A firm that rents out automation by the week needs a seven-axis collaborative robot arm for small workshops. Hirers use it to tend machines, fill trays and test goods at benches where people work close by. One person carries it in, bolts it to whatever bench or cart is there, and teaches it by leading the tool by hand. It comes back knocked and scratched. The firm's depot must be able to change a bad joint between hires without opening a gear or cutting a wire.

There is no room for a cabinet, so the controls travel with the arm. Loose cables get torn off. People nearby must see from any side whether it is live. If power drops, it must keep hold of its load, yet a trapped person must be able to push it away.

It is a middle-priced product. The maker is a small machine builder working in metal. At 300 arms a year it can't pay for hard dies or moulds, and a few fitters build each arm by hand.

| Need | Target or limit |
|---|---|
| Reach, shoulder to tool face | 685.5 mm |
| Load at full reach, gripper included | 5 kg lasting, 8 kg for a short lift |
| Joint speed | 180°/s |
| Shoulder and elbow travel | 115° each way or more |
| Repeatability | ±0.05 mm |
| Mass | 9 kg at most |
| Foot, without plugs | within 150 x 150 mm |
| Supply | 48 V DC, 250 W on average |
| Sag at the tool when power drops at rest | 15 mm at most |
| Sideways push that moves the dead arm, fully stretched | 160 N at most |
| Surroundings | dry, indoors, 5 to 40 °C |
| The firm's grippers | six M4 screws on a 49 mm circle; M8 eight-pole A-coded plug, 24 V, 0.5 A |
| Stop | outside button with two contacts, either enough alone; ISO 10218-1 |

# The design

**What 5 kg asks of each joint**

The worst case is the arm stretched out level. I take the load's centre 30 mm ahead of the tool face. At the shoulder that is 5 × 9.81 × 0.7155 = 35 N m. I estimate 4.7 kg of arm beyond the shoulder, centred 300 mm out, which adds 14 N m and makes 49. The same sum gives 27 N m at the elbow and 13.3 at the wrist. The 8 kg lift raises them to 70, 41 and 21 N m. The roll joints see no more than the pitch joint next to them. That makes three sizes of joint: large for J1 and J2, medium for J3 and J4, small for J5 to J7.

Repeatability chooses the gear. ±0.05 mm at 685.5 mm is a quarter of an arc minute. A planetary gear with 3 arc minutes of play would let the tool wander 0.6 mm, so I use strain-wave gears with crossed roller output bearings. Sizes 20, 17 and 14 bear 64, 51 and 14 N m on average, and 120, 70 and 36 at repeated peaks. Size 17 at the shoulder would sit right on its peak in the 8 kg lift.

The motors are shut in and uncooled, so I count on 16 kPa at the air gap. The large rotor is 36 mm across with 16 mm of iron: 16,000 × 2π × 0.018² × 0.016 = 0.52 N m. The flexspline stands still and the rigid ring drives, so a 160:1 gear gives 161:1. At 75% efficiency that is 63 N m. The medium joint gives 30 N m at 120:1 and the small one 13.9 at 100:1. One step lower in ratio fails each time: 120:1 leaves the shoulder 47 N m, 100:1 the elbow 25, and 80:1 the wrist 11. At 180°/s the large rotor turns at 4,830 rpm.

**One joint shared by two links**

Roll and pitch joints alternate, and neighbouring axes cross. A fork round each pitch joint would be stiff, but the large module is about 70 mm long, and two cheeks outside that make a wide, heavy joint that can't fold past its neighbour. So each pitch joint is carried on one side. The module straddles the seam, with motor, brake and drive board in the link nearer the base and the gear in the next. Each link is scooped away opposite its domed head so that the arm can fold.

The module is screwed to the outer link from behind. On the large joint the M2.5 heads lie on a 65 mm circle and clear the 60 mm seat by 0.25 mm. Once that is done, no axial screw can reach the inner link. An outside flange would work, but it would widen the arm and catch on sleeves. Instead, three radial 4 mm dowels carry torque and tilt, and small radial screws tie the seat. A sprung band of 0.5 mm stainless strip hides them.

If the three dowels share 95 N m, each takes 95 / 0.030 / 3 = 1,060 N, or 45 MPa on the 5.9 mm that stands in the casting. Two of them sit in slots so that all three will go in, and they join only after 0.1 mm. Until then the first dowel has only the friction of the seat to help it. Alone it would press 134 MPa, so this needs a test.

**Holding on, and letting go**

A friction brake on the large rotor would need about 105 N of clamping, and its coil would have to lift all of that. A pin dropping between the spokes of a star wheel needs only 0.45 N of spring, and a 9 mm solenoid pulls it back. The wheel is held between bronze washers under a disc spring, so it can slip: 2 × 0.2 × 105 × 0.0111 × 161 = 75 N m at the shoulder, 56 at the elbow, 29 at the wrist. With new washers all three should hold 8 kg, the shoulder by only 5 N m, so this must be tested.

With six spokes a rotor turns at most 60° before it is caught. Over J2, J4 and J6 of the stretched arm that adds up to 4.5 + 3.7 + 2.3 = 10.5 mm at the tool.

The stop button's two contacts each hold one switch in the drives' supply and one in the brakes'. The brakes have their own wire, because a falling arm feeds the drives' rail and could hold them open. The arm is slowed under power for 0.4 s before the pins drop. A 5.6 ohm resistor takes braking energy from 53 V up.

**A skin that can be knocked**

The six links and the base are sand castings in A356, painted white. Die casting is ruled out by its tooling, and no cutter reaches the curved hollow of a link milled from solid. Paint can be touched up after a hire, where a plastic cover would crack. Walls are 4 mm in the links and 5 mm in the base. Each link's skin is mirrored about its parting plane, and apart from some shallow drilled dimples, and a pocket for the solenoid's end inside two of the domes, only the mouths are machined, where solid rims leave metal for seats and screws. The slimmest neck, in the hand link, is about 35 mm deep. Taken as a round tube under the shoulder's full 95 N m, it would see 35 MPa.

Motor housings, caps and covers are turned 6061, and the shafts turned and ground 42CrMo4. Gears, motors, bearings, solenoids, encoder rings and the force sensor are bought.

**Wires inside, controls below**

A tube through each hollow shaft leaves an 8 mm lined bore. It carries four power wires, the brakes' wire and one bus pair from drive board to drive board. The contacts go through one by one and into their plug afterwards. Each link holds a loop of slack. In the wrist barrel a three-turn coil winds and unwinds with J7. The tube also turns the output encoder, while the rotor has its own encoder for the position loop.

The foot holds the power and controller boards, 72 mm across, which go in from below through a 75 mm opening. The panel's leads are folded, so they can be plugged in with the panel held clear. Four M5 bolts stand in upright recesses. At 95 N m the two farthest from the rear edge take 95 / (2 × 0.0717) = 660 N each.

A force sensor behind the flange and two buttons on the barrel serve hand teaching. A lit ring behind the flange, three arcs 120° apart at J3 and a bar in the foot show from any side that the arm is live.

**Building it, and changing a joint**

Each module is built, run in and calibrated on the bench, then screwed to the link it will carry. Pitch joints go into their links first, while the other mouth is open and can stand on an anvil for pressing the dowels. Then the arm is joined from the base outward at the roll joints. Each band goes on as soon as its joint is screwed. To change a roll joint, the depot springs off the band, undoes the screws, pulls the tapped dowels and draws the module out to unplug it. Then it takes the outgoing bus contacts out of their plug, so that the wires can leave the tube, and undoes the flange screws. A pitch joint costs more work: the roll joint at the other end of its link must come out first.

**Against the brief**

- Reach: met, 256 + 210 + 219.5 = 685.5 mm.
- Load: to be tested. Motors and gears bear it by calculation at every joint, but the wrist has only 0.6 N m to spare, and the arm's own weight is an estimate. The dowels, which at J1 see torque and tilt together, need the test too. The sums hold for a centre 30 mm ahead of the flange. A long gripper cuts the load to 4 kg at 90 mm or 3 kg at 190 mm, where the sensor sees 6.3 of its 7 N m at rest. Starting and stopping add to that, so the load there must be lower or the sensor stronger.
- Speed: not shown. The large joint needs 60 × π / 0.75 = 251 W of 264, but the 75% is a guess: the gears' efficiency must be measured at full speed and at 5 °C, when the grease is stiff.
- Travel: met, 130° and 135°. Only the controller limits it; there are no hard stops. ISO 10218-1 asks for those or for safety-rated limits, so one or the other must be added before release.
- Repeatability: to be tested.
- Mass: met, 7.9 kg.
- Foot: met, 107 mm wide and 128 mm deep over the antenna.
- Supply: 48 V met; the average draw depends on the work and is to be tested.
- Sag: missed by calculation. It is 10.5 mm plus the slip of the clutches, which is to be tested, as is a power cut at full speed. With 5 kg the shoulder pulls at its clutch with 49 × 0.75 = 37 N m, so stopping a fall of 4.5 mm can add 4.5 × 37 / (75 - 37) = 4.4 mm. The elbow can add 3.7 × 20 / (56 - 20) = 2.1 mm and the wrist 2.3 × 10 / (29 - 10) = 1.2. That makes 18.2 mm, and the same sum gives 28 with 8 kg. Star wheels with twelve spokes, 3 mm wide, would halve both the fall and the slip, to 9.1 and 14 mm with new washers; after 0.1 mm of wear 8 kg would still sag 19, so the clutch nuts must be reset sooner. The model that follows has six spokes, and the arm can't be released with those. At full speed a gap passes the pin in 1.3 ms, and 0.45 N moves its 0.7 g by 0.5 mm in that time, barely into the wheel; twelve spokes leave less. In a power cut, too, the drives must slow the rotors first, which isn't in the model yet.
- Push: not shown. It is 146 N by calculation, but 161 if the gear's efficiency is 68%, not 75%. A disc spring of 135 N at the shoulder would slip at 96 N m. Without gear friction that is 96 / 0.6855 = 140 N, but at the 75% efficiency I count on it is 187 N, and the shoulder gear would pass its repeated peak. So J1 and J2 take the medium joint's softer disc spring, of 105 N, which lets them slip at 75 N m, or 75 / 0.75 / 0.6855 = 146 N at the tool. That is only 5 N m above the 8 kg lift, and 0.1 mm of wear takes an eighth of it, so that 8 kg then hangs on the gear's friction too: the push must be measured, and the hold tested with worn washers. The elbow and wrist clutches slip only at 56 / 0.75 = 75 and 39 N m, past their gears' repeated peaks of 70 and 36: they must be set lower, and the sag worked out anew.
- Heat at 40 °C: missed by estimate. The arm can't shed 250 W of loss without end, so thermistors lower the current from 100 °C. The J3 light strips are the weak spot: I estimate 87 °C in that case, and their film is good to 70. They lie in the upper arm's metal rim, so the skin there would burn a hand as well. The controller must slow the arm, and at last park it on its brakes, before any skin passes 51 °C (the burn threshold for a minute's touch) or the strips pass 70; the winding temperature for that has to be measured. The model that follows has only the limit of 100 °C, and the arm can't be released with that. If 5 kg no longer lasts at 40 °C then, the motors must grow.
- Grippers: met, six M4 on 49 mm, and 24 V at 0.6 A on the M8 socket.
- Stop: laid out in two channels, still to be assessed to the standard.
- Joint change: met, with contacts to draw from a plug and extra work at pitch joints.
- Price: not costed. The boards are to be ordered in panels, not drawn yet, with fiducials and conveyor rails for machine assembly; the rails are then broken off and the stubs sanded flush.

design.py (build123d, millimetres) builds the pieces and their assembly, and ends with product, the parts list, where each made piece names the folder of its shop programs. Its other words: bodies: what moves as one, the first standing still; joins: how the copies of a body hold; joints: a tree, each at 0 in the pose drawn; stops: copies that meet at the end of a range; couples: gears, screws, belts and cables; cables: drawn only; order: each copy with the way it comes from, and how far; show: about six seconds of the product at work; stands: false if it is held, hung or bolted down; mounted: what a wall, door or bench holds; carries: the load of its use; yearly: how many are made in a year; spec: the ratings, loads, sizes and flows of such a product; drives: what moves each axis; tools: tool points with their payload. Part 1 of 3:

FILE: design.py
"""Seven-axis collaborative arm: 5 kg at 685.5 mm, 48 V, with the controller in its foot."""
import functools
import math
from bisect import bisect
from dataclasses import dataclass
from itertools import accumulate

from build123d import *


# ---------------------------------------------------------------- axes
SHOULDER_HEIGHT = 240.5
UPPER_ARM = 256
FOREARM = 210
WRIST = 219.5
POSE = (7, 43, -33, -68, 10, -101.5, -28)
TRAVEL = (178, 130, 178, 135, 178, 128, 360)  # each way from the upright arm
TOP_SPEED = 180
PAYLOAD, TOP_LOAD = 5, 8  # kg: without a limit of time, and for a short lift
LOAD_OFFSET = 30  # the payload's centre lies at most so far ahead of the flange; 4 kg may lie 90 ahead, 3 kg 190

# ---------------------------------------------------------------- seams between the links
J1_SEAM = 120  # above the floor
J3_SEAM = 119  # from the shoulder axis
J5_SEAM = 127  # from the elbow axis
J7_SEAM = 133  # from the wrist axis
J2_SEAM, J4_SEAM, J6_SEAM = 9, 8, 2  # beside the plane of the arm
SEAM_D = {1: 79, 2: 73, 3: 67, 4: 73, 5: 63, 6: 60, 7: 65}
RING_WIDTH = {1: 11, 2: 8.5, 3: 6.5, 4: 8.5, 5: 6, 6: 5.5, 7: 12.5}
J7_TRIM_WIDTH = 2.5  # the bright part of the J7 ring
RING_SHEET = 0.5
RING_EDGE = 0.2  # the outer edges are rounded on a brush wheel
RING_SLIT = 0.5
RING_GRIP = 0.02
RING_PRESET = 30  # a ring is rolled so many degrees further than it sits
RUNNING_GAP = 0.3
SLIP = 0.03  # off the diameter of a pilot
JOURNAL_PRESS = 0.01  # k5, under a ball bearing
KEY_PRESS = 0.012  # m6, a dowel in its reamed hole
BOND = 0.05  # on the diameter of a bonded seat
FINE_PITCH = 0.5  # of the ring nuts
LEAD_IN = 0.3

# ---------------------------------------------------------------- screws: pitch, clearance hole, head across, countersunk head across
METRIC = {1.6: (0.35, 1.8, 3, 3.2), 2: (0.4, 2.2, 3.8, 4.5), 2.5: (0.45, 2.7, 4.5, 5.6), 3: (0.5, 3.4, 5.5, 6.7), 4: (0.7, 4.5, 7, 9), 5: (0.8, 5.5, 8.5, 11.2)}
# Screws in the joints are of class 12.9, and all go in with threadlocker
DOWEL_D, DOWEL_LENGTH, DOWEL_SET, DOWEL_SLOT = 2, 5, 3, 2.8  # set: how deep it is pressed in; slot: its length, in the gear's flange
KEY_D, KEY_LENGTH, KEY_SET = 4, 10, 4.1  # the radial dowels that carry a joint's torque and tilt; set: how deep in the gear's inner ring
KEY_ANGLES = (90, 210, 335)  # uneven, so that a module goes in one way only
KEY_SLOT = 4.2  # in that ring the first has a round hole, and the others slots so long, round the seat: all three go in, and none has play along the axis
REAM_STOCK, REAM_ROOM = 0.1, 0.6


# ---------------------------------------------------------------- joint modules
# A module's z runs along its axis toward the link that it carries; z = 0 is the seam. Gear in front, motor behind.
@dataclass(frozen=True)
class Module:
    size: int  # of the strain wave gear
    ratio: int
    rated: float  # N m at the joint
    peak: float
    gear_bears: tuple  # N m: the gear's highest average torque, and its repeated peak
    watts: int
    pitch_d: float  # of the flexspline
    cup_length: float
    teeth_width: float
    boss_d: float  # in the cup's floor
    cam_d: float
    gear_d: float
    gear_length: float  # ahead of the seam
    flange_d: float
    flange_screws: int
    race_d: float  # inner ring of the crossed roller bearing
    seat_d: float  # of that ring, in the link
    stator_d: float
    rotor_d: float
    motor_length: float
    tie_angles: tuple  # uneven, so that housing and cap go on one way only
    tie_length: int
    spring: tuple  # the clutch's disc spring: thickness, free cone, and N as fitted
    radial_screw: float
    radial_angles: tuple
    radial_z: float
    cover_pilot: float
    grams: tuple  # inner ring, outer ring, flexspline, circular spline, wave generator, stator, rotor

    @property
    def flange_circle(self):
        return self.flange_d - 5

    @property
    def cover_circle(self):
        return self.gear_d - 4

    @property
    def shell_d(self):
        return self.pitch_d - 2 * TOOTH_HEIGHT

    @property
    def cup_rim(self):
        return self.gear_length - TEETH_FRONT

    @property
    def cup_floor(self):
        return self.cup_rim - self.cup_length

    @property
    def seat_length(self):
        return POT_FLOOR + CUP_ROOM - self.cup_floor

    @property
    def body_d(self):
        return self.stator_d + 2 * HOUSING_WALL

    @property
    def cap_front(self):
        return -self.seat_length - self.motor_length - 2 * WINDING_GAP

    @property
    def cap_back(self):
        return self.cap_front - CAP_THICK

    @property
    def rear_bearing(self):
        return self.cap_front + CAP_BOSS - BEARING_WIDTH

    @property
    def tie_circle(self):
        return self.stator_d + 3.2

    @property
    def tie_heads(self):
        """Beside the cap's rim, or on it where the motor is no wider than the board."""
        return self.cap_back - (CAP_RIM if self.tie_circle < BOARD_D else 0)

    @property
    def board_back(self):
        return self.cap_back - CAP_RIM - DRIVE_POST - BOARD_THICK

    @property
    def tube_length(self):
        return self.gear_length + TUBE_NOSE - (self.cap_back - TUBE_TAIL)


SIX = (0, 60, 120, 180, 240, 300)
LARGE = Module(size=20, ratio=160, rated=60, peak=95, gear_bears=(64, 120), watts=264, pitch_d=50.8, cup_length=26, teeth_width=9, boss_d=29, cam_d=36,
               gear_d=60, gear_length=22.5, flange_d=70, flange_screws=12, race_d=56.5, seat_d=60, stator_d=52, rotor_d=36, motor_length=21,
               tie_angles=(15, 135, 260), tie_length=30, spring=(0.4, 0.6, 105),
               radial_screw=3, radial_angles=(*SIX, 30, 150, 270), radial_z=-4.4, cover_pilot=51, grams=(114, 38, 50, 74, 75, 142, 89))
MEDIUM = Module(size=17, ratio=120, rated=30, peak=60, gear_bears=(51, 70), watts=137, pitch_d=43.2, cup_length=23.5, teeth_width=8, boss_d=26, cam_d=30,
                gear_d=53, gear_length=20.5, flange_d=64, flange_screws=8, race_d=49, seat_d=54, stator_d=46, rotor_d=32, motor_length=18,
                tie_angles=(30, 150, 275), tie_length=25, spring=(0.4, 0.6, 105),
                radial_screw=2.5, radial_angles=SIX, radial_z=-3.55, cover_pilot=44, grams=(98, 39, 38, 59, 50, 90, 53))
SMALL = Module(size=14, ratio=100, rated=14, peak=28, gear_bears=(14, 36), watts=63, pitch_d=35.6, cup_length=21, teeth_width=7, boss_d=23, cam_d=25,
               gear_d=46, gear_length=18.5, flange_d=57, flange_screws=6, race_d=42, seat_d=47, stator_d=39, rotor_d=27, motor_length=15,
               tie_angles=(30, 150, 275), tie_length=25, spring=(0.35, 0.55, 65),
               radial_screw=2, radial_angles=SIX, radial_z=-3, cover_pilot=36, grams=(79, 34, 28, 45, 30, 53, 25))
MODULES = {1: LARGE, 2: LARGE, 3: MEDIUM, 4: MEDIUM, 5: SMALL, 6: SMALL, 7: SMALL}
RADIAL_SCREWS = {1: (12, 0.2), 2: (8, 0.5), 3: (10, 0.2), 4: (12, 0.2), 5: (10, 0.2), 6: (10, 0.2), 7: (12, 0.2)}  # length, and how far the head lies under the ring
RADIAL_THREAD = {3: 4, 2.5: 4.9, 2: 4.9}
SINK_RUN_OUT = {3: 0.5, 5: 0.5}  # where the skin swells beside a narrow ring, the countersinks start so far out, and leave no lip

# The gear. The inner ring of its crossed roller bearing is a pot round the long cup, and reaches back into the link before
ROLLER_WIDTH, ROLLER_HALF = 8, 1.5  # half: of the raceway's width
FLANGE_BACK, FLANGE_FRONT = 3, 6
FLANGE_SCREW, FLANGE_SCREW_LENGTH = 2.5, 8
FLEX_WALL, TOOTH_HEIGHT, TEETH_FRONT = 0.4, 0.5, 1.3  # front: behind the front of the gear
CUP_ROOM, CUP_HUB_D, BOSS_SINK = 0.8, 29, 1  # the flexspline's boss is sunk into the pot's floor
POT_FLOOR, POT_BOSS, GEAR_BORE = 2, 2, 17.6
GEAR_CLEARANCE, MOTOR_CLEARANCE = 0.6, 0.4  # on the diameter, in the links
O_RING_CORD, O_RING_SQUEEZED, O_RING_GROOVE = 1, 0.8, 1.25
COVER_THICK, COVER_PILOT, COVER_HUB_D, COVER_SCREW, COVER_SCREW_LENGTH, COVER_SCREWS = 2, 1, 19.6, 1.6, 5, 4
# The shaft. Its front bearing is clamped by both rings and takes the gear's thrust; the rear one floats; the one in its tail centres the cable tube
FRONT_BEARING, REAR_BEARING, TAIL_BEARING, BEARING_WIDTH = (15, 21), (17, 23), (10, 15), 4  # 6702, 6703, 6700
SEAT_PLAY = 0.02  # H7: the outer rings of the shaft's two bearings slide in
PRELOAD_ROOM, PRELOAD_BITE, PRELOAD_STRIP = 0.8, 0.2, 0.25  # the wave washer is drawn free, so far into each face that it presses
GEAR_SEAL, TUBE_SEAL, SEAL_WIDTH = (17, 23), (12, 16), 3  # on the wave generator's sleeve, and on the shaft's nose
LOCK_D, LOCK_LIP, LOCK_SLOT = 26, 0.8, (2, 0.8)  # the ring that clamps the front bearing; its spanner slots: wide, deep
NUT_THICK, CAM_NUT_D, CLUTCH_NUT_D, SPANNER_HOLE = 1.8, 20, 24, 1.5
SHAFT_BORE, ROTOR_BORE, COLLAR_D, CAM_SEAT_D, CLUTCH_SEAT_D = 10.4, 17, 20, 14, 18
CAM_FLAT, CLUTCH_FLAT = 6.6, 8.4  # from the axis
BEARING_BACK, CAM_WEB = -1.6, 2
CAM_BACK = BEARING_BACK + BEARING_WIDTH
LOCK_FRONT = CAM_BACK + LOCK_LIP + SEAL_WIDTH
CAM_FRONT = LOCK_FRONT + 0.4 + CAM_WEB
NOSE_BACK = CAM_FRONT + NUT_THICK + 0.2
COVER_HUB_BACK = NOSE_BACK + 0.4
NOSE_FRONT = COVER_HUB_BACK + SEAL_WIDTH + 0.2
TUBE_SEAT = NOSE_FRONT + 0.4  # the cover holds the cable tube from here on
CAM_THREAD, CLUTCH_THREAD = 2.6, 3.1
TUBE_D, TUBE_BORE, TUBE_PRESS, TUBE_PLAY, TUBE_NOSE, LINER_BORE = 10, 8.5, 0.03, 0.01, 1, 8
# The motor. Shut in and uncooled, it gives 16 kPa at its air gap for long: through the gear, 63, 30 and 14 N m
GEAR_EFFICIENCY = 0.75
HOUSING_WALL, STATOR_SHOULDER, SPIGOT_LENGTH, TIE_SCREW = 3.4, 1, 1.5, 2
WINDING_GAP, END_TURNS, END_TURN_INSET, TOOTH_TIP, AIR_GAP = 0.5, 2.5, 2.75, 0.6, 0.4
CAP_THICK, CAP_BOSS_D, CAP_BOSS, CAP_LIP_D, CAP_RIM, CAP_RECESS_D = 3, 25.8, 2.5, 20.8, 3, 36
LEAD_RADIUS, LEAD_SLOT_WIDTH, LEAD_POCKET, LEAD_GUARD, LEAD_FLOOR = 21, 11, 13.5, 19.1, 0.8  # the leads cross the cap in a pocket, and rise outside its rim
# The brake's slip clutch, in the cap's recess: the shaft's collar, friction washer, star wheel, friction washer, disc spring, nut.
# The nut is set with a torque wrench on the star wheel, and locked. With friction 0.2 the joints slip at 75, 56 and 29 N m,
# and 0.1 mm of wear takes an eighth of that: the disc spring works on the flat of its curve.
CLUTCH_PLAY, WASHER_D, WASHER_THICK, SPRING_D, SPRING_BORE, FITTED_CONE = 0.2, 26.4, 0.6, 26, 18.3, 0.25
STAR_GAP, STAR_THICK, STAR_TIP, STAR_ROOT, STAR_SPOKES, STAR_SPOKE_WIDTH = 0.9, 1.2, 17.6, 13.4, 6, 4
CLUTCH_END, SHAFT_TAIL = STAR_GAP + STAR_THICK + WASHER_THICK, 5.5
CODE_RADIUS, CODE_WIDTH, CODE_FACE, CODE_LINES = 13.7, 2, 6.1, 328  # the rotor's optical track, at its reader's pitch of 0.262; face: behind the cap
MAGNET_D, MAGNET_FACE, MAGNET_THICK, MAGNET_RADIUS, TUBE_TAIL = 24.4, 7.7, 1.2, 8.8, 7.1  # the output's magnetic tracks, and where their reader lies
BRAKE_RADIUS, PIN_D, PIN_LENGTH, PIN_TIP, PIN_STROKE, PIN_PLAY, PIN_NOTCH, PLUNGER_D, PLUNGER_LENGTH = 17.2, 3, 10, 2.5, 1.6, 0.08, 4, 4, 4
SOLENOID_D, SOLENOID_LENGTH, SOLENOID_BRIDGE, FOOT_THICK, FOOT_ANGLE = 9, 8, 6.5, 2, 19
POCKET_D, POCKET_CORNER, POCKET_JOINTS = 10, 2, (2, 4)  # for the solenoid's end, in the two domes that come near it
POST_RADIUS, POST_ANGLES, POST_D, POST_LENGTH, DRIVE_POST, POST_STUD = 19.8, (45, 135, 225, 315), 3.2, 8, 6, 2.5
GAP_PAD_BORE, GAP_PAD_ANGLES, GAP_PAD_THICK = 38, (232, 274), 6.5  # takes the drive board's heat to the cap's rim, and is squeezed between them
BOARD_D, BOARD_BORE, BOARD_THICK, NOTCH_WIDTH, LEAD_FLAT = 45, 9, 1.6, 9.6, 18.7
BUS_IN_ANGLE, BUS_OUT_ANGLE, BUS_RADIUS = 270, 90, 16  # on the board; the wires leave toward its middle
TIE_HOLE, TIE_PLACE = 1.5, (9, 6.5)  # a pair of holes to lace the bus to: toward its socket, and to each side
BUS_DEPTH, BUS_HEIGHT, BUS_PITCH = 7, 2, 2  # Molex Pico-Lock 2.0, 3.8 mm wider than its poles
LEAD_PLUG_DEPTH, LEAD_PLUG_HEIGHT = 4.2, 2.9  # JST SH, 2 mm wider than its pins at 1 mm pitch

# ---------------------------------------------------------------- links
# A link's origin is where its two axes cross; x runs to its round end, y into the dome of its head.
# Guide sections, from the head's mouth round to the round end: scoop side x, y; back x, y; half width;
# how far from scoop to back the widest line lies; fullness of scoop side and back (2 is an ellipse).
WALL, EASING = 4, 0.25
RIM_DEPTH = {"motor": 10, "gear": 15.5}
RIM_BLEND = 8
LINK_GUIDES = {
    1: [(36.5, -3, -36.5, 7, 36.5, 0.5, 2, 2), (36.5, 2, -36.5, 22, 36.5, 0.48, 2, 2.1), (37.5, 3, -26, 43, 38, 0.36, 2.4, 2),
        (40, 4, 0, 46, 38, 0.35, 2.6, 2.2), (49, 4, 24, 45, 36.5, 0.35, 2.7, 2.2), (67, -3, 53, 44, 33.5, 0.34, 2.55, 2.1),
        (87, -24, 79, 42, 37, 0.4, 2.8, 2), (98.5, -39.5, 100, 41, 39, 0.48, 2, 2), (108, -39.5, 111, 40, 39.5, 0.5, 2, 2)],
    2: [(36.5, 11, -36.5, 22, 36.5, 0.5, 2, 2), (36.5, 12, -36.5, 30, 36.5, 0.52, 2, 2), (37.5, 14, -27.5, 44.5, 36.5, 0.46, 2, 2.2),
        (40, 14, 0, 46.5, 34.5, 0.43, 2.2, 2.3), (47, 12, 24, 45, 33, 0.38, 2.5, 2.1), (60, -1, 50, 43, 29.5, 0.35, 2.4, 2.2),
        (74.5, -25, 72, 40, 29, 0.45, 2.35, 2.1), (85.5, -34, 90, 37, 33, 0.48, 2, 2), (102, -33.5, 106, 35, 33.5, 0.5, 2, 2)],
    3: [(36.5, -2, -36.5, 5, 36.5, 0.5, 2, 2), (36.5, 3, -36.5, 17, 36.5, 0.47, 2.1, 2.2), (37.5, 4, -25, 42, 34, 0.38, 2.3, 2.3),
        (40, 6, 0, 45, 34, 0.37, 2.3, 2.3), (51, 7, 24, 44, 33, 0.36, 2.6, 2.2), (72, 7, 56, 42, 30, 0.29, 3, 2.2),
        (98.5, -7.5, 89, 39, 30, 0.38, 2.7, 2), (112.5, -33.5, 116, 36, 32, 0.48, 2, 2), (124, -33.5, 128, 34, 33.5, 0.5, 2, 2)],
    4: [(36.5, 10, -36.5, 21, 36.5, 0.5, 2, 2), (36.5, 11, -36.5, 28, 36.5, 0.51, 2, 2.2), (37.5, 13, -26, 41, 37, 0.36, 2.3, 2.3),
        (40, 13, 0, 43, 36, 0.33, 2.5, 2.3), (49, 10, 24, 42, 34, 0.33, 2.6, 2.2), (65, -4, 53, 40, 30, 0.28, 2.9, 2.2),
        (84.5, -22.5, 79, 37, 30, 0.37, 2.9, 2.1), (98, -32, 101, 35, 31, 0.48, 2, 2), (111, -31.5, 115, 33, 31.5, 0.5, 2, 2)],
    5: [(30, 3, -30, 22, 30, 0.5, 2, 2), (30, 7, -30, 38, 30, 0.5, 2, 2), (31, 11, -22, 49, 30, 0.5, 2, 2.2),
        (33, 12, 0, 52, 28, 0.46, 2.1, 2.4), (38, 11, 20, 49, 26, 0.4, 2.5, 2.3), (46, 3, 39, 44, 25, 0.31, 2.8, 2.3),
        (55.5, -13.5, 53, 39, 27, 0.39, 2.8, 2.1), (61, -30.5, 65, 36, 30, 0.48, 2, 2), (71, -31.5, 75, 33, 31.5, 0.5, 2, 2)],
    6: [(30, 4, -30, 14, 30, 0.5, 2, 2), (30, 5, -30, 23, 30, 0.49, 2, 2.1), (31, 7, -21, 34, 31, 0.45, 2, 2.2),
        (33, 9, 0, 36, 29, 0.43, 2.2, 2.3), (43, 9, 20, 35, 27, 0.39, 2.6, 2.3), (61, 2, 48, 35, 24, 0.3, 3, 2.2),
        (85, -13, 76, 34, 28, 0.38, 2.9, 2), (98, -32, 100, 33, 32, 0.48, 2, 2), (113, -32.5, 117, 32.5, 32.5, 0.5, 2, 2)],
}
HEAD_SEAM = {1: -J2_SEAM, 2: J2_SEAM, 3: -J4_SEAM, 4: J4_SEAM, 5: -J6_SEAM, 6: J6_SEAM}
END_SEAM = {1: SHOULDER_HEIGHT - J1_SEAM, 2: J3_SEAM, 3: UPPER_ARM - J3_SEAM, 4: J5_SEAM, 5: FOREARM - J5_SEAM, 6: J7_SEAM}
DOME_SIDE = {1: -1, 2: 1, 3: 1, 4: -1, 5: -1, 6: 1}
LINK_NAMES = {0: "Base", 1: "Shoulder link", 2: "Upper arm link", 3: "Elbow link", 4: "Forearm link", 5: "Wrist link", 6: "Hand link", 7: "Wrist barrel"}
SLIT_ANGLES = {1: -150, 2: 170, 3: -150, 4: 100, 5: 30, 6: 150, 7: -150}  # of the rings
CLOCK = {1: 210, 2: 90, 3: 133, 4: 90, 5: 120, 6: 90, 7: 120}  # each motor is turned this far in its link
DIMPLE_D, DIMPLE_DEPTH, DIMPLE_PITCH, DIMPLE_ROW = 1.3, 1.5, 4.4, 2.6
DIMPLES = {1: (-8, 12), 3: (-160, 10.5), 5: (-64, 10), 7: (-8, 59)}  # angle, distance from the seam
SCOOP_DIMPLE, FOREARM_DIMPLE = (-102, 29.5), (-159, -11)  # lone ones, in the shoulder link's scoop and short of the J5 ring
PINHOLE_D, PINHOLE_PITCH, PINHOLE_ANGLE, PINHOLE_Z = 1, 3, -107, 65.5  # a square of four, on the barrel behind the light ring
ARC_ANGLES, ARC_SPAN, ARC_WIDTH, ARC_Z, ARC_DEPTH, ARC_SHEET, STRIP_THICK, STRIP_TAPE = (30, 150, 270), 46, 3.2, -3.05, 4.5, 3, 1.2, 2.7
ARC_FLOOR, ARC_LEAD_D, ARC_LEAD_LEAN = ARC_Z - ARC_SHEET / 2, 3.2, 13

# ---------------------------------------------------------------- base
BASE_OUTLINE = ((53.5, 0), (52.3, 24), (49.5, 45), (46, 66), (42.5, 87), (SEAM_D[1] / 2, J1_SEAM - RING_WIDTH[1]))
BASE_WALL, BASE_FLOOR, BASE_OPENING = 5, 9, 75
PORCH_FRONT, PORCH_HALF, PORCH_TOP_HALF, PORCH_EAVES, PORCH_CROWN, PORCH_CORNER, PORCH_BLEND = -62, 34, 32.5, 84, 95, 3, 4
PANEL_THICK, PANEL_RIM, PANEL_PLAY, PANEL_FRAME = 6, 1.2, 0.2, 14
PANEL_SCREWS = [(x, z) for x in (-27.5, 27.5) for z in (6, 80)]
WINDOW_WIDTH, WINDOW_SILL, WINDOW_TOP, WINDOW_CORNER = 53, 13, 79, 7
BOLT_RADIUS, BOLT_ANGLES, RECESS_WIDTH, RECESS_FLOOR = 48.5, (-158, -22, 54, 126), 10, 14.5
STRIP_ANGLE, STRIP_FROM, STRIP_TO, STRIP_WIDTH, STRIP_DEPTH = BOLT_ANGLES[0], 22, 56, 3.2, 4
PLATE_D, PLATE_THICK, PLATE_PLAY, PLATE_SCREW_RADIUS, PLATE_SCREW_ANGLES = 90, 3, 0.2, 41, (0, 90, 180, 270)
DECK_D, DECK_POST_RADIUS, DECK_POST_ANGLES, LOW_POST, HIGH_POST = 72, 31.5, (45, 135, 225, 315), 10, 24
RESISTOR_SIZE, DECK_NOTCH = (49, 36, 1), (12, 29)  # the braking resistor; the notch for its leads: width, and floor from the middle
ROUND_SOCKETS, ROUND_THREAD, ROUND_D, ROUND_INSERT_D, ROUND_PROUD = {"Supply": (-13.5, 27), "Signal": (13.5, 27)}, 16, 18.5, 14, 4.5
ROUND_FLAT = 7.5  # on the thread, against turning
PORTS = {"RJ45 socket": (9.5, 48.5, 16, 14), "USB A socket": (-11.5, 49, 6, 14), "USB C socket": (-21.5, 48.5, 3.4, 9)}  # x, z, wide, high
PORT_HEIGHT = 16
PORT_LAMPS, PORT_LAMP_SIZE = (10.4, -4), (2.8, 2.2, 0.8)  # the windows of the RJ45 socket's two lamps: pitch, and height from its middle
PORT_BOARD_WIDTH, PORT_BOARD_HEIGHT, PORT_BOARD_Z = 51, 25, 50
PORT_POSTS = ((-22, 59), (22, 59), (22, 41))
POWER_BUTTON, POWER_BUTTON_D, BUTTON_THREAD = (17.5, 70.5), 12, 10
ANTENNA, ANTENNA_D, ANTENNA_FROM, ANTENNA_TO, ANTENNA_OUT, SMA_THREAD = (0, 70.5), 10, 64, 95.5, 7.5, 6.35
KNUCKLE_WIDTH, KNUCKLE_BACK, KNUCKLE_TO = 10.8, 4, 77.5  # the antenna's foot; back: from its axis toward the panel

# ---------------------------------------------------------------- wrist barrel, from the J7 seam
FLANGE_FACE = WRIST - J7_SEAM
BARREL_LENGTH, HALO_WIDTH, BARREL_WALL = 75, 2.6, 3.5
TOOL_FLANGE_D, TOOL_CIRCLE, TOOL_HOLES, TOOL_THREAD, TOOL_BORE, TOOL_BORE_DEPTH = 64, 49, 6, 4, 9, 7
BULKHEAD_BACK, BULKHEAD_FRONT = 50, 54
SENSOR_D, SENSOR_FRONT, SENSOR_PILOT, SENSOR_CIRCLE, SENSOR_SPIGOT, SENSOR_HUB_CIRCLE = 46, 73.5, 28, 38, 12, 20
HALO_SEAT_D, HALO_BORE, HALO_BOARD_BACK, HALO_BOARD_BORE, HALO_LEAD_RADIUS, HALO_LEAD_D = 59, 56, 68.4, 48, 25.5, 4.5
HAND_BUTTON_ANGLES, HAND_BUTTON_Z, HAND_BUTTON_D, HAND_BUTTON_SINK = (-54, -92), 32, 13, 1
TOOL_SOCKET_ANGLE = 100  # on the far side from the buttons, in a seat like theirs

# ---------------------------------------------------------------- sockets on the boards
# Kind, poles, radius, angle, and the angle toward which the socket's back faces. A light's plug has a spare third pole, so that it fits no button's or brake's socket.
BUS_IN, BUS_OUT = (("Bus", 8, BUS_RADIUS, angle, angle) for angle in (BUS_IN_ANGLE, BUS_OUT_ANGLE))
SOCKETS = {
    "Drive board": {"in": BUS_IN, "out": BUS_OUT, "motor": ("Power", 8, 13, 180, 0), "brake": ("Lead", 2, 16.5, -29, 0), "light": ("Lead", 3, 16.5, 29, 0)},
    "Tool board": {"in": ("Power", 6, BUS_RADIUS, 180, 180), "tool": ("Lead", 8, 17, 270, 270), "sensor": ("Lead", 4, 16, 15, 15), "light": ("Lead", 3, 17, -22, 158),
                   "button 1": ("Lead", 2, 17, 75, 75), "button 2": ("Lead", 2, 17, 105, 105)},
    "Power board": {"supply": ("Power", 8, 27, -104, 90), "stop": ("Lead", 6, 29, -65, 90), "out": ("Bus", 8, 28.5, 90, -90), "logic": ("Lead", 12, 31, 0, 180),
                    "resistor": ("Power", 4, 21, 180, 0)},
    "Controller board": {"logic": ("Lead", 12, 31, 0, 180), "ports": ("Lead", 14, 29, -90, 90), "button": ("Lead", 2, 31, -117, 63), "light": ("Lead", 3, 31, 190, 10),
                         "io": ("Lead", 6, 31, -61, 119)},
}
RADIO_AT = (0, 12)  # the antenna lead's socket on the controller board

# ---------------------------------------------------------------- wires
BUS_WIRES = [(1.3, "black"), (1.3, "black"), (1.3, "yellow"), (0.9, "orange"), (1.3, "red"), (1.3, "red")]
TOOL_WIRES = [(0.9, colour) for _, colour in BUS_WIRES if colour != "orange"]  # 26 AWG: the tool board draws 0.5 A at most
MOTOR_WIRES = [(0.6, "white"), *((1.1, colour) for colour in ("blue", "green", "yellow") for _ in range(2)), (0.6, "white")]  # two of AWG 22 a phase, and the thermistor's
SUPPLY_WIRES = [(1.2, colour) for colour in ("red", "black") for _ in range(4)]
PAIR = [(0.5, "red"), (0.5, "black")]
SIGNALS = [(0.7, colour) for colour in ("red", "black", "white", "blue", "green", "yellow", "orange", "grey")]
BUNDLE_PITCH, EASY_BEND, TIGHT_BEND = 1.3, 10, 3.3  # bends: in wire diameters
BUS_WAYS = {  # corners of the bus in the middle plane of the base and of each link; its service loop starts at the last
    0: [(39, 40), (37, 68)], 1: [(86, 0), (84, 32)], 2: [(0, 37.5), (40, 36), (69, 31)], 3: [(106, 0), (104, 29)],
    4: [(0, 34), (40, 33), (76, 28)], 5: [(57, 0), (56, 31)], 6: [(0, 28), (42, 28), (84, 24)],
}
LOOP_D, LOOP_PITCH = 16, 9
FOLD_X, FOLD_Y = 11, -4  # each lead of the panel is folded back here, so that it is plugged in with the panel held 65 clear
COIL_RADIUS, COIL_TURNS, COIL_FROM, COIL_PITCH = 15, 3, 24.5, 2  # the bus winds and unwinds in the barrel as J7 turns


# ================================================================ drawing aids
def polar(radius, angle, z=0):
    return Vector(radius * math.cos(math.radians(angle)), radius * math.sin(math.radians(angle)), z)


def spaced(count, start=0):
    return [start + k * 360 / count for k in range(count)]


def chamfered(corners):
    """A turned outline of (diameter, z) from corners (diameter, z) or (diameter, z, chamfer)."""
    points = []
    for k, (d, z, *chamfer) in enumerate(corners):
        if not chamfer:
            points.append((d, z))
            continue
        for other in (corners[k - 1], corners[(k + 1) % len(corners)]):
            share = chamfer[0] / math.hypot((other[0] - d) / 2, other[1] - z)
            points.append((d + (other[0] - d) * share, z + (other[1] - z) * share))
    return points


def half_section(corners, at=Plane.XY):
    """The sketch to revolve about the z axis of the plane."""
    return Face(Wire.make_polygon([at.from_local_coords((d / 2, 0, z)) for d, z in chamfered(corners)]))


def axis_of(plane):
    return Axis(plane.origin, plane.z_dir)


def ring_corners(bore, d, back, front):
    return [(bore, back), (d, back), (d, front), (bore, front)]


@dataclass(frozen=True)
class Drilling:
    """One hole: its mouth, its direction, the drill and how deep its full diameter goes."""
    at: Vector
    along: Vector
    d: float
    depth: float
    tap: float = 0
    thread: float = 0  # depth of the thread
    pitch: float = 0
    sink: float = 0  # across the countersink
    reamed: bool = False
    flat: bool = False  # a flat floor


UP, DOWN = Vector(0, 0, 1), Vector(0, 0, -1)


def tapped(at, along, size, thread):
    pitch = METRIC[size][0]
    return Drilling(at, along, size - pitch, thread + 3 * pitch, tap=size, thread=thread, pitch=pitch)


def tapped_through(at, along, size, thickness):
    pitch = METRIC[size][0]
    return Drilling(at, along, size - pitch, thickness + 3.5 * pitch, tap=size, thread=thickness + 2 * pitch, pitch=pitch)


def reamed(at, along, d, depth):
    return Drilling(at, along, d, depth, reamed=True)


def clear(at, along, size, depth, sunk=None):
    """A clearance hole; sunk: a countersunk head lies that far under the face."""
    return Drilling(at, along, METRIC[size][1], depth, sink=0 if sunk is None else METRIC[size][3] + 2 * sunk)


def counterbore(at, along, size, depth):
    return Drilling(at, along, METRIC[size][2] + 0.4, depth, flat=True)


def moved_to(plane, holes):
    return [Drilling(**{**vars(h), "at": plane.from_local_coords(h.at), "along": plane.from_local_coords(h.along) - plane.origin}) for h in holes]


def drills(holes):
    """What the holes take out."""
    cutters = []
    for h in holes:
        point = 0 if h.flat else h.d / 2 / math.tan(math.radians(59))
        mouth = [(h.sink + 2, -1), (h.d, (h.sink - h.d) / 2)] if h.sink else [(h.tap or h.d, -0.2)]
        thread = [(h.tap, h.thread), (h.d, h.thread)] if h.tap else []
        pilot = [(h.d - REAM_STOCK, h.depth), (h.d - REAM_STOCK, h.depth + REAM_ROOM)] if h.reamed else []
        corners = [(0, mouth[0][1]), *mouth, *thread, (h.d, h.depth), *pilot]
        plane = Plane(h.at, z_dir=h.along)
        cutters.append(Solid.revolve(half_section([*corners, (0, corners[-1][1] + point)], plane), 360, axis_of(plane)))
    return cutters


def female(holes):
    return [{"male": False, "d": h.tap, "pitch": h.pitch, "from": list(h.at), "to": list(h.at + h.along * h.thread)} for h in holes if h.tap]


def thread(male, d, pitch, start, end):
    return {"male": male, "d": d, "pitch": pitch, "from": [0, 0, start], "to": [0, 0, end]}


def turned(corners, holes=()):
    """A round piece from its half section, with its holes."""
    with BuildPart() as piece:
        revolve(half_section(corners), Axis.Z)
        if holes:
            add(drills(holes), mode=Mode.SUBTRACT)
    return piece.part


def d_bore(d, flat, flats=1):
    """A bore with a flat toward +x, so far from the axis, or with two that face each other."""
    with BuildSketch() as bore:
        Circle(d / 2)
        with PolarLocations(flat, flats):
            Rectangle(2, d, align=(Align.MIN, Align.CENTER), mode=Mode.SUBTRACT)
    return bore.sketch


def slot(length, width):
    with BuildSketch() as outline:
        SlotOverall(length, width)
    return outline.sketch


def sector(inner, outer, start, end):
    middle = (start + end) / 2
    return Face(Wire([Edge.make_three_point_arc(*(polar(outer, a) for a in (start, middle, end))), Edge.make_line(polar(outer, end), polar(inner, end)),
                      Edge.make_three_point_arc(*(polar(inner, a) for a in (end, middle, start))), Edge.make_line(polar(inner, start), polar(outer, start))]))


# ================================================================ joint module: gear
def flange_dowel(m):
    return polar(m.flange_circle / 2, 180 / m.flange_screws, FLANGE_FRONT)


def cover_holes(m):
    return [tapped(polar(m.cover_circle / 2, a, m.gear_length), DOWN, COVER_SCREW, 3.6) for a in spaced(COVER_SCREWS, 45)]


def key_z(m):
    return min(m.radial_z, -3.4)


def spigot_bore(m):
    """A spigot in the motor housing stands clear of the winding."""
    return m.stator_d - 2 * (END_TURN_INSET - WINDING_GAP)


def pot_holes(m):
    """From behind: the motor's tie screws. Round the seat, blind so that the grease stays in: the link's screws, and its first dowel."""
    size, depth, pitch = m.radial_screw, RADIAL_THREAD[m.radial_screw], METRIC[m.radial_screw][0]
    ties = [tapped(polar(m.tie_circle / 2, a, -m.seat_length), UP, TIE_SCREW, m.tie_heads + m.tie_length + m.seat_length + 0.7) for a in m.tie_angles]
    radial = [Drilling(polar(m.seat_d / 2, a, m.radial_z), polar(-1, a), size - pitch, depth + 0.1, tap=size, thread=depth, pitch=pitch, flat=True) for a in m.radial_angles]
    return [*ties, *radial, Drilling(polar(m.seat_d / 2, KEY_ANGLES[0], key_z(m)), polar(-1, KEY_ANGLES[0]), KEY_D, KEY_SET, flat=True)]


def make_roller_inner(m):
    back, floor, middle = -m.seat_length, POT_FLOOR - m.seat_length, (FLANGE_BACK + FLANGE_FRONT) / 2
    boss, pilot, seat = m.rotor_d + 1, m.stator_d - 2 * STATOR_SHOULDER - SLIP, m.seat_d - SLIP
    corners = [(GEAR_BORE, back - POT_BOSS), (boss, back - POT_BOSS), (boss, back), (spigot_bore(m), back), (spigot_bore(m), back - SPIGOT_LENGTH),
               (pilot, back - SPIGOT_LENGTH, LEAD_IN), (pilot, back), (seat, back, 0.15), (seat, -RUNNING_GAP), (m.race_d, -RUNNING_GAP),
               (m.race_d, middle - ROLLER_HALF), (m.race_d + 2 * ROLLER_HALF, middle), (m.race_d, middle + ROLLER_HALF), (m.race_d, ROLLER_WIDTH),
               (m.shell_d + CUP_ROOM + 0.6, ROLLER_WIDTH), (m.shell_d + CUP_ROOM, floor), (m.boss_d, floor), (m.boss_d, floor - BOSS_SINK), (GEAR_BORE, floor - BOSS_SINK)]
    with BuildPart() as ring:
        add(turned(corners, pot_holes(m)))
        with BuildSketch(*(Plane(polar(m.seat_d / 2, a, key_z(m)), x_dir=polar(1, a + 90), z_dir=polar(1, a)) for a in KEY_ANGLES[1:])):
            SlotOverall(KEY_SLOT, KEY_D)
        extrude(amount=-KEY_SET, mode=Mode.SUBTRACT)
    return ring.part


def make_roller_outer(m):
    """Outer ring of the crossed roller bearing: the output flange. Its rim centres it, so the dowel only clocks it, in a radial slot."""
    bore, middle, flange = m.race_d + 0.1, (FLANGE_BACK + FLANGE_FRONT) / 2, m.flange_d - SLIP
    corners = [(bore, 0.5), (m.gear_d, 0.5), (m.gear_d, FLANGE_BACK), (flange, FLANGE_BACK), (flange, FLANGE_FRONT, LEAD_IN), (m.gear_d, FLANGE_FRONT),
               (m.gear_d, ROLLER_WIDTH + 0.3), (bore, ROLLER_WIDTH + 0.3), (bore, middle + ROLLER_HALF), (bore + 2 * ROLLER_HALF, middle), (bore, middle - ROLLER_HALF)]
    holes = [clear(polar(m.flange_circle / 2, a, FLANGE_FRONT), DOWN, FLANGE_SCREW, 3) for a in spaced(m.flange_screws)]
    with BuildPart() as ring:
        add(turned(corners, holes))
        with BuildSketch(Plane(flange_dowel(m), x_dir=polar(1, 180 / m.flange_screws), z_dir=UP)):
            SlotOverall(DOWEL_SLOT, DOWEL_D + SLIP)
        extrude(amount=DOWEL_SET - DOWEL_LENGTH - 0.2, mode=Mode.SUBTRACT)
    return ring.part


def make_flexspline(m):
    # The long cup, with the hub inside it that seats the shaft's front bearing, as one piece
    back, floor, teeth, bore = m.cup_floor - CUP_ROOM - BOSS_SINK, m.cup_floor, m.cup_rim - m.teeth_width, m.shell_d - 2 * FLEX_WALL
    seat, relief, thread_end = FRONT_BEARING[1] + SEAT_PLAY, FRONT_BEARING[1] - 1.8, CAM_BACK - LOCK_LIP
    return turned([(GEAR_BORE, back), (m.boss_d, back), (m.boss_d, floor), (m.shell_d, floor, 0.5), (m.shell_d, teeth), (m.pitch_d, teeth), (m.pitch_d, m.cup_rim),
                   (bore, m.cup_rim), (bore, floor + FLEX_WALL, 0.3), (m.boss_d, floor + FLEX_WALL), (m.boss_d, floor + 1), (CUP_HUB_D, 1), (CUP_HUB_D, LOCK_FRONT),
                   (LOCK_D, LOCK_FRONT, LEAD_IN), (LOCK_D, thread_end), (seat, thread_end, LEAD_IN), (seat, BEARING_BACK), (relief, BEARING_BACK),
                   (relief, BEARING_BACK - 0.5), (GEAR_BORE, BEARING_BACK - 0.5)])


def make_circular_spline(m):
    back, front, groove, teeth = ROLLER_WIDTH + 0.3, m.gear_length, m.cover_pilot + 2 * O_RING_GROOVE, m.cup_rim - m.teeth_width
    corners = [(m.pitch_d + 2, back), (m.gear_d, back), (m.gear_d, front, LEAD_IN), (groove, front), (groove, front - O_RING_SQUEEZED), (m.cover_pilot, front - O_RING_SQUEEZED),
               (m.cover_pilot, m.cup_rim), (m.pitch_d + 0.1, m.cup_rim), (m.pitch_d + 0.1, teeth), (m.pitch_d + 2, teeth)]
    return turned(corners, cover_holes(m))


def make_wave_generator(m):
    d, front, back, web, hollow = m.shell_d - 2 * FLEX_WALL - 0.1, m.cup_rim, m.cup_rim - m.teeth_width + 1, CAM_FRONT - CAM_WEB, m.cam_d - 4
    corners = [(0, CAM_BACK), (GEAR_SEAL[0], CAM_BACK, 0.2), (GEAR_SEAL[0], web), (m.cam_d, web, 0.5), (m.cam_d, back), (d, back), (d, front), (d - 2, front), (d - 2, front - 0.6),
               (m.cam_d + 2, front - 0.6), (m.cam_d + 2, front), (hollow, front), (hollow, CAM_FRONT), (0, CAM_FRONT)]
    with BuildPart() as cam:
        revolve(half_section(corners), Axis.Z)
        extrude(d_bore(CAM_SEAT_D, CAM_FLAT + SLIP / 2), m.gear_length, mode=Mode.SUBTRACT)
        chamfer(cam.faces().filter_by(Plane.XY).sort_by(Axis.Z)[0].inner_wires()[0].edges(), 0.2)
    return cam.part


def lock_ring_corners():
    bore, length = FRONT_BEARING[1] - 1.8, LOCK_FRONT - CAM_BACK
    return [(bore, 0), (LOCK_D, 0, LEAD_IN), (LOCK_D, length, 0.2), (GEAR_SEAL[1], length, 0.2), (GEAR_SEAL[1], LOCK_LIP), (bore, LOCK_LIP)]


def make_lock_ring():
    """Clamps the front bearing's outer ring, and carries the gear seal."""
    with BuildPart() as ring:
        revolve(half_section(lock_ring_corners()), Axis.Z)
        with Locations((0, 0, LOCK_FRONT - CAM_BACK)):
            Box(LOCK_D + 2, *LOCK_SLOT, align=(Align.CENTER, Align.CENTER, Align.MAX), mode=Mode.SUBTRACT)
    return ring.part


def nut_corners(bore, d):
    return [(bore, 0), (d, 0, 0.2), (d, NUT_THICK), (bore, NUT_THICK)]


def spanner_holes(bore, d):
    return [Drilling(polar((bore + d) / 4, a, NUT_THICK), DOWN, SPANNER_HOLE, NUT_THICK + 0.5) for a in spaced(2)]


def make_ring_nut(bore, d):
    """It bears with z = 0, and takes a pin spanner."""
    return turned(nut_corners(bore, d), spanner_holes(bore, d))


def cover_corners(m):
    back, front, pilot, stop = m.gear_length, m.gear_length + COVER_THICK, m.cover_pilot - SLIP, m.gear_length + TUBE_NOSE
    (nose, seal), seal_floor = TUBE_SEAL, COVER_HUB_BACK + SEAL_WIDTH
    return [(TUBE_BORE, front), (TUBE_BORE, stop), (TUBE_D, stop), (TUBE_D, TUBE_SEAT, LEAD_IN), (nose + 1, TUBE_SEAT), (nose + 1, seal_floor), (seal, seal_floor),
            (seal, COVER_HUB_BACK, LEAD_IN), (COVER_HUB_D, COVER_HUB_BACK, LEAD_IN), (COVER_HUB_D, back - COVER_PILOT), (pilot, back - COVER_PILOT, 0.15), (pilot, back),
            (m.gear_d, back), (m.gear_d, front)]


def cover_drillings(m):
    return [clear(polar(m.cover_circle / 2, a, m.gear_length + COVER_THICK), DOWN, COVER_SCREW, COVER_THICK, sunk=0) for a in spaced(COVER_SCREWS, 45)]


def make_output_cover(m):
    """Closes the gear. Its hub holds the cable tube, and the seal that keeps the grease out of the hollow shaft."""
    return turned(cover_corners(m), cover_drillings(m))


def tube_pilot(m):
    return m.gear_length + TUBE_NOSE - TUBE_SEAT


def make_cable_tube(m):
    """Guards the cables from the motor shaft and turns the output encoder: pressed into the cover, and ground to slide through the tail bearing."""
    body, pilot, step = TUBE_D - TUBE_PLAY, TUBE_D + TUBE_PRESS, m.tube_length - tube_pilot(m)
    return turned([(TUBE_BORE, 0), (body, 0, 0.2), (body, step - LEAD_IN), (pilot, step), (pilot, m.tube_length, 0.2), (TUBE_BORE, m.tube_length)])


def liner_span(m):
    return -1.2, m.tube_length + COVER_THICK - TUBE_NOSE + 0.1


def make_tube_liner(m):
    return turned(ring_corners(LINER_BORE, TUBE_BORE - BOND, *liner_span(m)))


# ================================================================ joint module: motor
def housing_corners(m):
    back, front, pilot, stator = m.cap_front, -m.seat_length, m.stator_d - 2 * STATOR_SHOULDER, rotor_span(m)[1]
    return [(m.stator_d, back, 0.2), (m.body_d, back, 0.2), (m.body_d, front, 0.2), (pilot, front, LEAD_IN), (pilot, stator), (m.stator_d, stator)]


def housing_drillings(m):
    return [clear(polar(m.tie_circle / 2, a, -m.seat_length), DOWN, TIE_SCREW, -m.seat_length - m.cap_front + 0.5) for a in m.tie_angles]


def make_motor_housing(m):
    """The stator is bonded into it against its shoulder, so the length of the iron doesn't matter."""
    return turned(housing_corners(m), housing_drillings(m))


def make_stator(m):
    (back, front), bore, d = rotor_span(m), m.rotor_d + 2 * AIR_GAP, m.stator_d - BOND
    head, eye = m.stator_d - 2 * END_TURN_INSET, bore + 2 * TOOTH_TIP
    return turned([(eye, back - END_TURNS, 0.8), (head, back - END_TURNS, 0.8), (head, back), (d, back), (d, front), (head, front),
                   (head, front + END_TURNS, 0.8), (eye, front + END_TURNS, 0.8), (eye, front), (bore, front), (bore, back), (eye, back)])


def rotor_span(m):
    front = -m.seat_length - WINDING_GAP - END_TURNS
    return front - m.motor_length + 2 * END_TURNS, front


def make_rotor(m):
    """Its collar holds the rear bearing's inner ring."""
    (back, front), collar, bearing = rotor_span(m), ROTOR_BORE + 2, m.rear_bearing + BEARING_WIDTH
    return turned([(ROTOR_BORE, bearing), (collar, bearing), (collar, back), (m.rotor_d, back), (m.rotor_d, front), (ROTOR_BORE, front)])


def shaft_seats(m):
    """What is ground, from the tail's bore to the nose: diameter, from, to."""
    return [(TAIL_BEARING[1] - JOURNAL_PRESS, m.cap_back - SHAFT_TAIL, m.cap_back), (REAR_BEARING[0] + JOURNAL_PRESS, m.rear_bearing, m.rear_bearing + BEARING_WIDTH - LEAD_IN),
            (FRONT_BEARING[0] + JOURNAL_PRESS, BEARING_BACK, CAM_BACK - 0.1), (CAM_SEAT_D - SLIP, CAM_BACK - 0.1, NOSE_BACK - CAM_THREAD - 1.2), (TUBE_SEAL[0], NOSE_BACK, NOSE_FRONT)]

def shaft_corners(m, stock=0):
    """stock: left on the diameter of the seats for grinding."""
    (tail, back, floor), (rear, rear_from, rear_to), (front, _, front_to), (cam, _, cam_to), (nose, _, _) = shaft_seats(m)
    relief, collar, rotor = TAIL_BEARING[1] - 1.4, m.cap_back - STAR_GAP + WASHER_THICK, ROTOR_BORE - BOND
    return [(SHAFT_BORE, floor + 0.5), (relief, floor + 0.5), (relief, floor), (tail - stock, floor), (tail - stock, back, LEAD_IN),
            (CLUTCH_SEAT_D, back, LEAD_IN), (CLUTCH_SEAT_D, collar), (COLLAR_D, collar), (COLLAR_D, rear_from, 0.5),
            (rear + stock, rear_from), (rear + stock, rear_to), (rotor, rear_to + LEAD_IN), (rotor, BEARING_BACK),
            (front + stock, BEARING_BACK), (front + stock, front_to, LEAD_IN), (cam + stock, front_to), (cam + stock, cam_to), (cam, cam_to + LEAD_IN),
            (cam, NOSE_BACK, LEAD_IN), (nose + stock, NOSE_BACK), (nose + stock, NOSE_FRONT, LEAD_IN), (SHAFT_BORE, NOSE_FRONT)]


def shaft_threads(m):
    tail = m.cap_back - SHAFT_TAIL
    return [thread(True, CAM_SEAT_D, FINE_PITCH, NOSE_BACK, NOSE_BACK - CAM_THREAD), thread(True, CLUTCH_SEAT_D, FINE_PITCH, tail, tail + CLUTCH_THREAD)]


def make_motor_shaft(m):
    with BuildPart() as shaft:
        revolve(half_section(shaft_corners(m)), Axis.Z)
        with Locations((CAM_FLAT, 0, CAM_BACK - 0.1)):
            Box(3, 10, NOSE_FRONT, align=(Align.MIN, Align.CENTER, Align.MIN), mode=Mode.SUBTRACT)
        with Locations((0, 0, m.cap_back - STAR_GAP + WASHER_THICK)), PolarLocations(CLUTCH_FLAT, 2):
            Box(3, 10, SHAFT_TAIL, align=(Align.MIN, Align.CENTER, Align.MAX), mode=Mode.SUBTRACT)
    return shaft.part


def cap_corners(m):
    """It seats on the housing's end; the star wheel runs inside its rim."""
    front, back, rim, boss, spigot = m.cap_front, m.cap_back, m.cap_back - CAP_RIM, m.cap_front + CAP_BOSS, m.cap_front + SPIGOT_LENGTH
    pilot, seat, floor = m.stator_d - SLIP, REAR_BEARING[1] + SEAT_PLAY, m.rear_bearing - PRELOAD_ROOM
    outside = [(BOARD_D, rim, 0.2), (BOARD_D, back), (m.body_d, back, 0.2)] if m.tie_heads == back else [(m.body_d, rim, 0.2)]
    return [(seat, boss, LEAD_IN), (seat, floor), (CAP_LIP_D, floor), (CAP_LIP_D, back), (CAP_RECESS_D, back), (CAP_RECESS_D, rim), *outside, (m.body_d, front),
            (pilot, front), (pilot, spigot, LEAD_IN), (spigot_bore(m), spigot), (spigot_bore(m), front), (CAP_BOSS_D, front), (CAP_BOSS_D, boss)]


def cap_drillings(m):
    holes = [clear(polar(m.tie_circle / 2, a, m.tie_heads), UP, TIE_SCREW, m.cap_front - m.tie_heads + 0.5) for a in m.tie_angles]
    return holes + [tapped(polar(POST_RADIUS, a, m.cap_back - CAP_RIM), UP, 2, 3.7) for a in (*POST_ANGLES, -FOOT_ANGLE, FOOT_ANGLE)]


def lead_slot(floor, width, corner):
    """Open toward -x."""
    with BuildSketch() as outline:
        with Locations((-floor, 0)):
            RectangleRounded(30, width, corner, align=(Align.MAX, Align.CENTER))
    return outline.sketch


def make_motor_cap(m):
    """Holds the rear bearing, the brake and the drive board, and its rim keeps the motor's leads from the star wheel."""
    with BuildPart() as cap:
        revolve(half_section(cap_corners(m)), Axis.Z)
        add(drills(cap_drillings(m)), mode=Mode.SUBTRACT)
        with Locations((BRAKE_RADIUS, 0, m.cap_back)):
            Cylinder(PIN_NOTCH / 2, CAP_RIM, align=(Align.CENTER, Align.CENTER, Align.MAX), mode=Mode.SUBTRACT)
        extrude(lead_slot(LEAD_GUARD, LEAD_SLOT_WIDTH, 2.5), m.cap_back - CAP_RIM, mode=Mode.SUBTRACT)
        extrude(lead_slot(LEAD_POCKET, LEAD_SLOT_WIDTH, 2.5), m.cap_back + LEAD_FLOOR, mode=Mode.SUBTRACT)
    return cap.part


def wave_spring(bore, d, back, front, thick, waves):
    swing = (front - back - thick) / 2
    rims = [Edge.make_spline([polar(across / 2, a, back + swing * (1 + math.cos(math.radians(waves * a)))) for a in spaced(8 * waves)], periodic=True) for across in (bore, d)]
    with BuildPart() as spring:
        extrude(Face.make_surface_from_curves(*rims), thick, dir=UP)
    return spring.part


def make_preload_washer():
    """Presses the rear bearing's outer ring forward."""
    return wave_spring(REAR_BEARING[1] - 2, REAR_BEARING[1] - 0.2, -PRELOAD_BITE, PRELOAD_ROOM + PRELOAD_BITE, PRELOAD_STRIP, 4)


def make_bearing_inner(bore, d):
    land, cage, balls = ((bore + d) / 2 + step for step in (-0.8, 0.9, 1.6))
    return turned([(bore, 0), (land, 0), (land, 1), (cage, 1), (cage, 1.3), (balls, 2), (cage, 2.7), (cage, 3), (land, 3), (land, BEARING_WIDTH), (bore, BEARING_WIDTH)])


def make_bearing_outer(bore, d):
    land, groove = ((bore + d) / 2 + step for step in (1, 1.7))
    return turned([(land, 0), (d, 0, 0.2), (d, BEARING_WIDTH, 0.2), (land, BEARING_WIDTH), (land, 2.7), (groove, 2), (land, 1.3)])


def make_lip_seal(bore, d):
    """The grease lies toward +z."""
    return turned([(bore + 1.5, 0), (d, 0), (d, SEAL_WIDTH), (d - 1.2, SEAL_WIDTH), (d - 1.2, 0.9), (bore + 1.8, 0.9), (bore + 1.2, 2.6), (bore - 0.04, 2.2), (bore + 0.8, 0.6)])


def make_o_ring(bore):
    with BuildPart() as ring:
        Torus((bore + O_RING_CORD) / 2, O_RING_CORD / 2)
    return ring.part


# ================================================================ joint module: brake, encoders, drive
def star_sketch():
    with BuildSketch() as star:
        Circle(STAR_ROOT)
        with PolarLocations(0, STAR_SPOKES, 180 / STAR_SPOKES):
            Rectangle(STAR_TIP + 1, STAR_SPOKE_WIDTH, align=(Align.MIN, Align.CENTER))
        Circle(STAR_TIP, mode=Mode.INTERSECT)
        fillet([v for v in star.vertices() if abs(math.hypot(v.X, v.Y) - STAR_ROOT) < 0.01], 0.8)
        Circle((CLUTCH_SEAT_D + CLUTCH_PLAY) / 2, mode=Mode.SUBTRACT)
    return star.sketch


def make_star_wheel():
    """The brake pin drops between its spokes. Only the friction washers turn it, so it slips before the gear's peak torque."""
    with BuildPart() as wheel:
        extrude(star_sketch(), STAR_THICK)
    return wheel.part


def make_friction_washer():
    """Keyed to the shaft's two flats."""
    with BuildPart() as washer:
        with BuildSketch():
            Circle(WASHER_D / 2)
            add(d_bore(CLUTCH_SEAT_D + CLUTCH_PLAY, CLUTCH_FLAT + CLUTCH_PLAY / 2, 2), mode=Mode.SUBTRACT)
        extrude(amount=WASHER_THICK)
    return washer.part


def make_clutch_spring(m):
    """A disc spring, drawn free: its rim (z = 0) lies on the second friction washer, and the nut presses its cone down."""
    thick, cone, _ = m.spring
    return turned([(SPRING_D, 0), (SPRING_BORE, -cone), (SPRING_BORE, -cone - thick), (SPRING_D, -thick)])


def make_brake_solenoid():
    """Stands on the cap's rim (z = 0 is the cap's back) and bridges the code disc; its spring and coil are inside."""
    inner, outer, foot = CODE_RADIUS + CODE_WIDTH / 2 + 0.5, BOARD_D / 2 - 0.3, -CAP_RIM - FOOT_THICK
    pole, pin, plunger = -PIN_TIP - PIN_LENGTH, PIN_D + PIN_PLAY, PLUNGER_D + PIN_PLAY
    step, axis = pole + PLUNGER_LENGTH + PIN_STROKE, Plane((BRAKE_RADIUS, 0, 0))
    with BuildPart() as solenoid:
        with BuildSketch(Plane.XY.offset(-CAP_RIM)):
            add(sector(inner, outer, -FOOT_ANGLE - 5, FOOT_ANGLE + 5))
        extrude(amount=FOOT_THICK, dir=DOWN)
        with BuildSketch(Plane.XY.offset(foot)):
            add(sector(inner, outer, 7 - FOOT_ANGLE, FOOT_ANGLE - 7))
        extrude(amount=SOLENOID_BRIDGE + foot, dir=DOWN)
        with Locations((BRAKE_RADIUS, 0, -SOLENOID_BRIDGE)):
            Cylinder(SOLENOID_D / 2, SOLENOID_LENGTH, align=(Align.CENTER, Align.CENTER, Align.MAX))
        fillet(solenoid.edges().sort_by(Axis.Z)[0], POCKET_CORNER - 0.5)
        revolve(half_section([(0, pole), (plunger, pole), (plunger, step), (pin, step), (pin, 0), (0, 0)], axis), axis_of(axis), mode=Mode.SUBTRACT)
        add(drills([clear(polar(POST_RADIUS, a, -CAP_RIM), DOWN, 2, FOOT_THICK) for a in (-FOOT_ANGLE, FOOT_ANGLE)]), mode=Mode.SUBTRACT)
    return solenoid.part


def make_brake_pin():
    """The plunger's shoulder ends its stroke."""
    back = -PIN_TIP - PIN_LENGTH
    return turned([(0, back), (PLUNGER_D, back), (PLUNGER_D, back + PLUNGER_LENGTH), (PIN_D, back + PLUNGER_LENGTH), (PIN_D, -PIN_TIP, 0.2), (0, -PIN_TIP)])


def make_rotor_encoder():
    """A steel disc with a mirror track on its rim, whose hub is bonded into the shaft's tail. It has no magnet, so it leaves the output's reader alone."""
    inner, outer, web = 2 * CODE_RADIUS - CODE_WIDTH, 2 * CODE_RADIUS + CODE_WIDTH, 0.1 - CODE_FACE
    hub, bore, hub_front = TAIL_BEARING[1] - JOURNAL_PRESS - SLIP, TAIL_BEARING[1] - 1.4, -BEARING_WIDTH - 0.1
    return turned([(bore, hub_front), (bore, web), (inner, web), (inner, -CODE_FACE), (outer, -CODE_FACE), (outer, -SHAFT_TAIL), (hub, -SHAFT_TAIL), (hub, hub_front, 0.2)])


def make_output_encoder():
    """Two magnetic tracks on a steel hub, which is bonded on the ground end of the cable tube, next to the tail bearing."""
    seat, hub, hub_front, front = TUBE_D + 0.02, TUBE_D + 1.6, -BEARING_WIDTH - 0.4, MAGNET_THICK - MAGNET_FACE
    return turned([(seat, -TUBE_TAIL), (TUBE_BORE, -TUBE_TAIL), (TUBE_BORE, -MAGNET_FACE), (MAGNET_D, -MAGNET_FACE), (MAGNET_D, front), (hub, front),
                   (hub, hub_front), (seat, hub_front, 0.2)])


def tie_holes(angle):
    return [polar(TIE_PLACE[0], angle) + polar(side * TIE_PLACE[1], angle + 90) for side in (-1, 1)]


def make_drive_board():
    """Power stage, controller and both encoder readers of one joint."""
    with BuildPart() as board:
        with BuildSketch():
            Circle(BOARD_D / 2)
            Circle(BOARD_BORE / 2, mode=Mode.SUBTRACT)
            with Locations((BRAKE_RADIUS + 5, 0)):
                SlotCenterToCenter(10, NOTCH_WIDTH, mode=Mode.SUBTRACT)
            add(lead_slot(LEAD_FLAT, BOARD_D, 1), mode=Mode.SUBTRACT)
            with Locations(*[polar(POST_RADIUS, a) for a in POST_ANGLES]):
                Circle(METRIC[2][1] / 2, mode=Mode.SUBTRACT)
            with Locations(*tie_holes(BUS_OUT_ANGLE)):
                Circle(TIE_HOLE / 2, mode=Mode.SUBTRACT)
        extrude(amount=BOARD_THICK)
    return board.part


def connector_size(kind, poles):
    """Width, depth, height."""
    return (poles * BUS_PITCH + 3.8, BUS_DEPTH, BUS_HEIGHT) if kind != "Lead" else (poles + 2, LEAD_PLUG_DEPTH, LEAD_PLUG_HEIGHT)


def make_connector(kind, poles):
    width, depth, height = connector_size(kind, poles)
    with BuildPart() as connector:
        Box(depth, width, height, align=(Align.CENTER, Align.CENTER, Align.MIN))
        with Locations((-depth / 2, 0, 0.2)):
            Box(1, width - 1.6, height - 0.4, align=(Align.MAX, Align.CENTER, Align.MIN))
    return connector.part
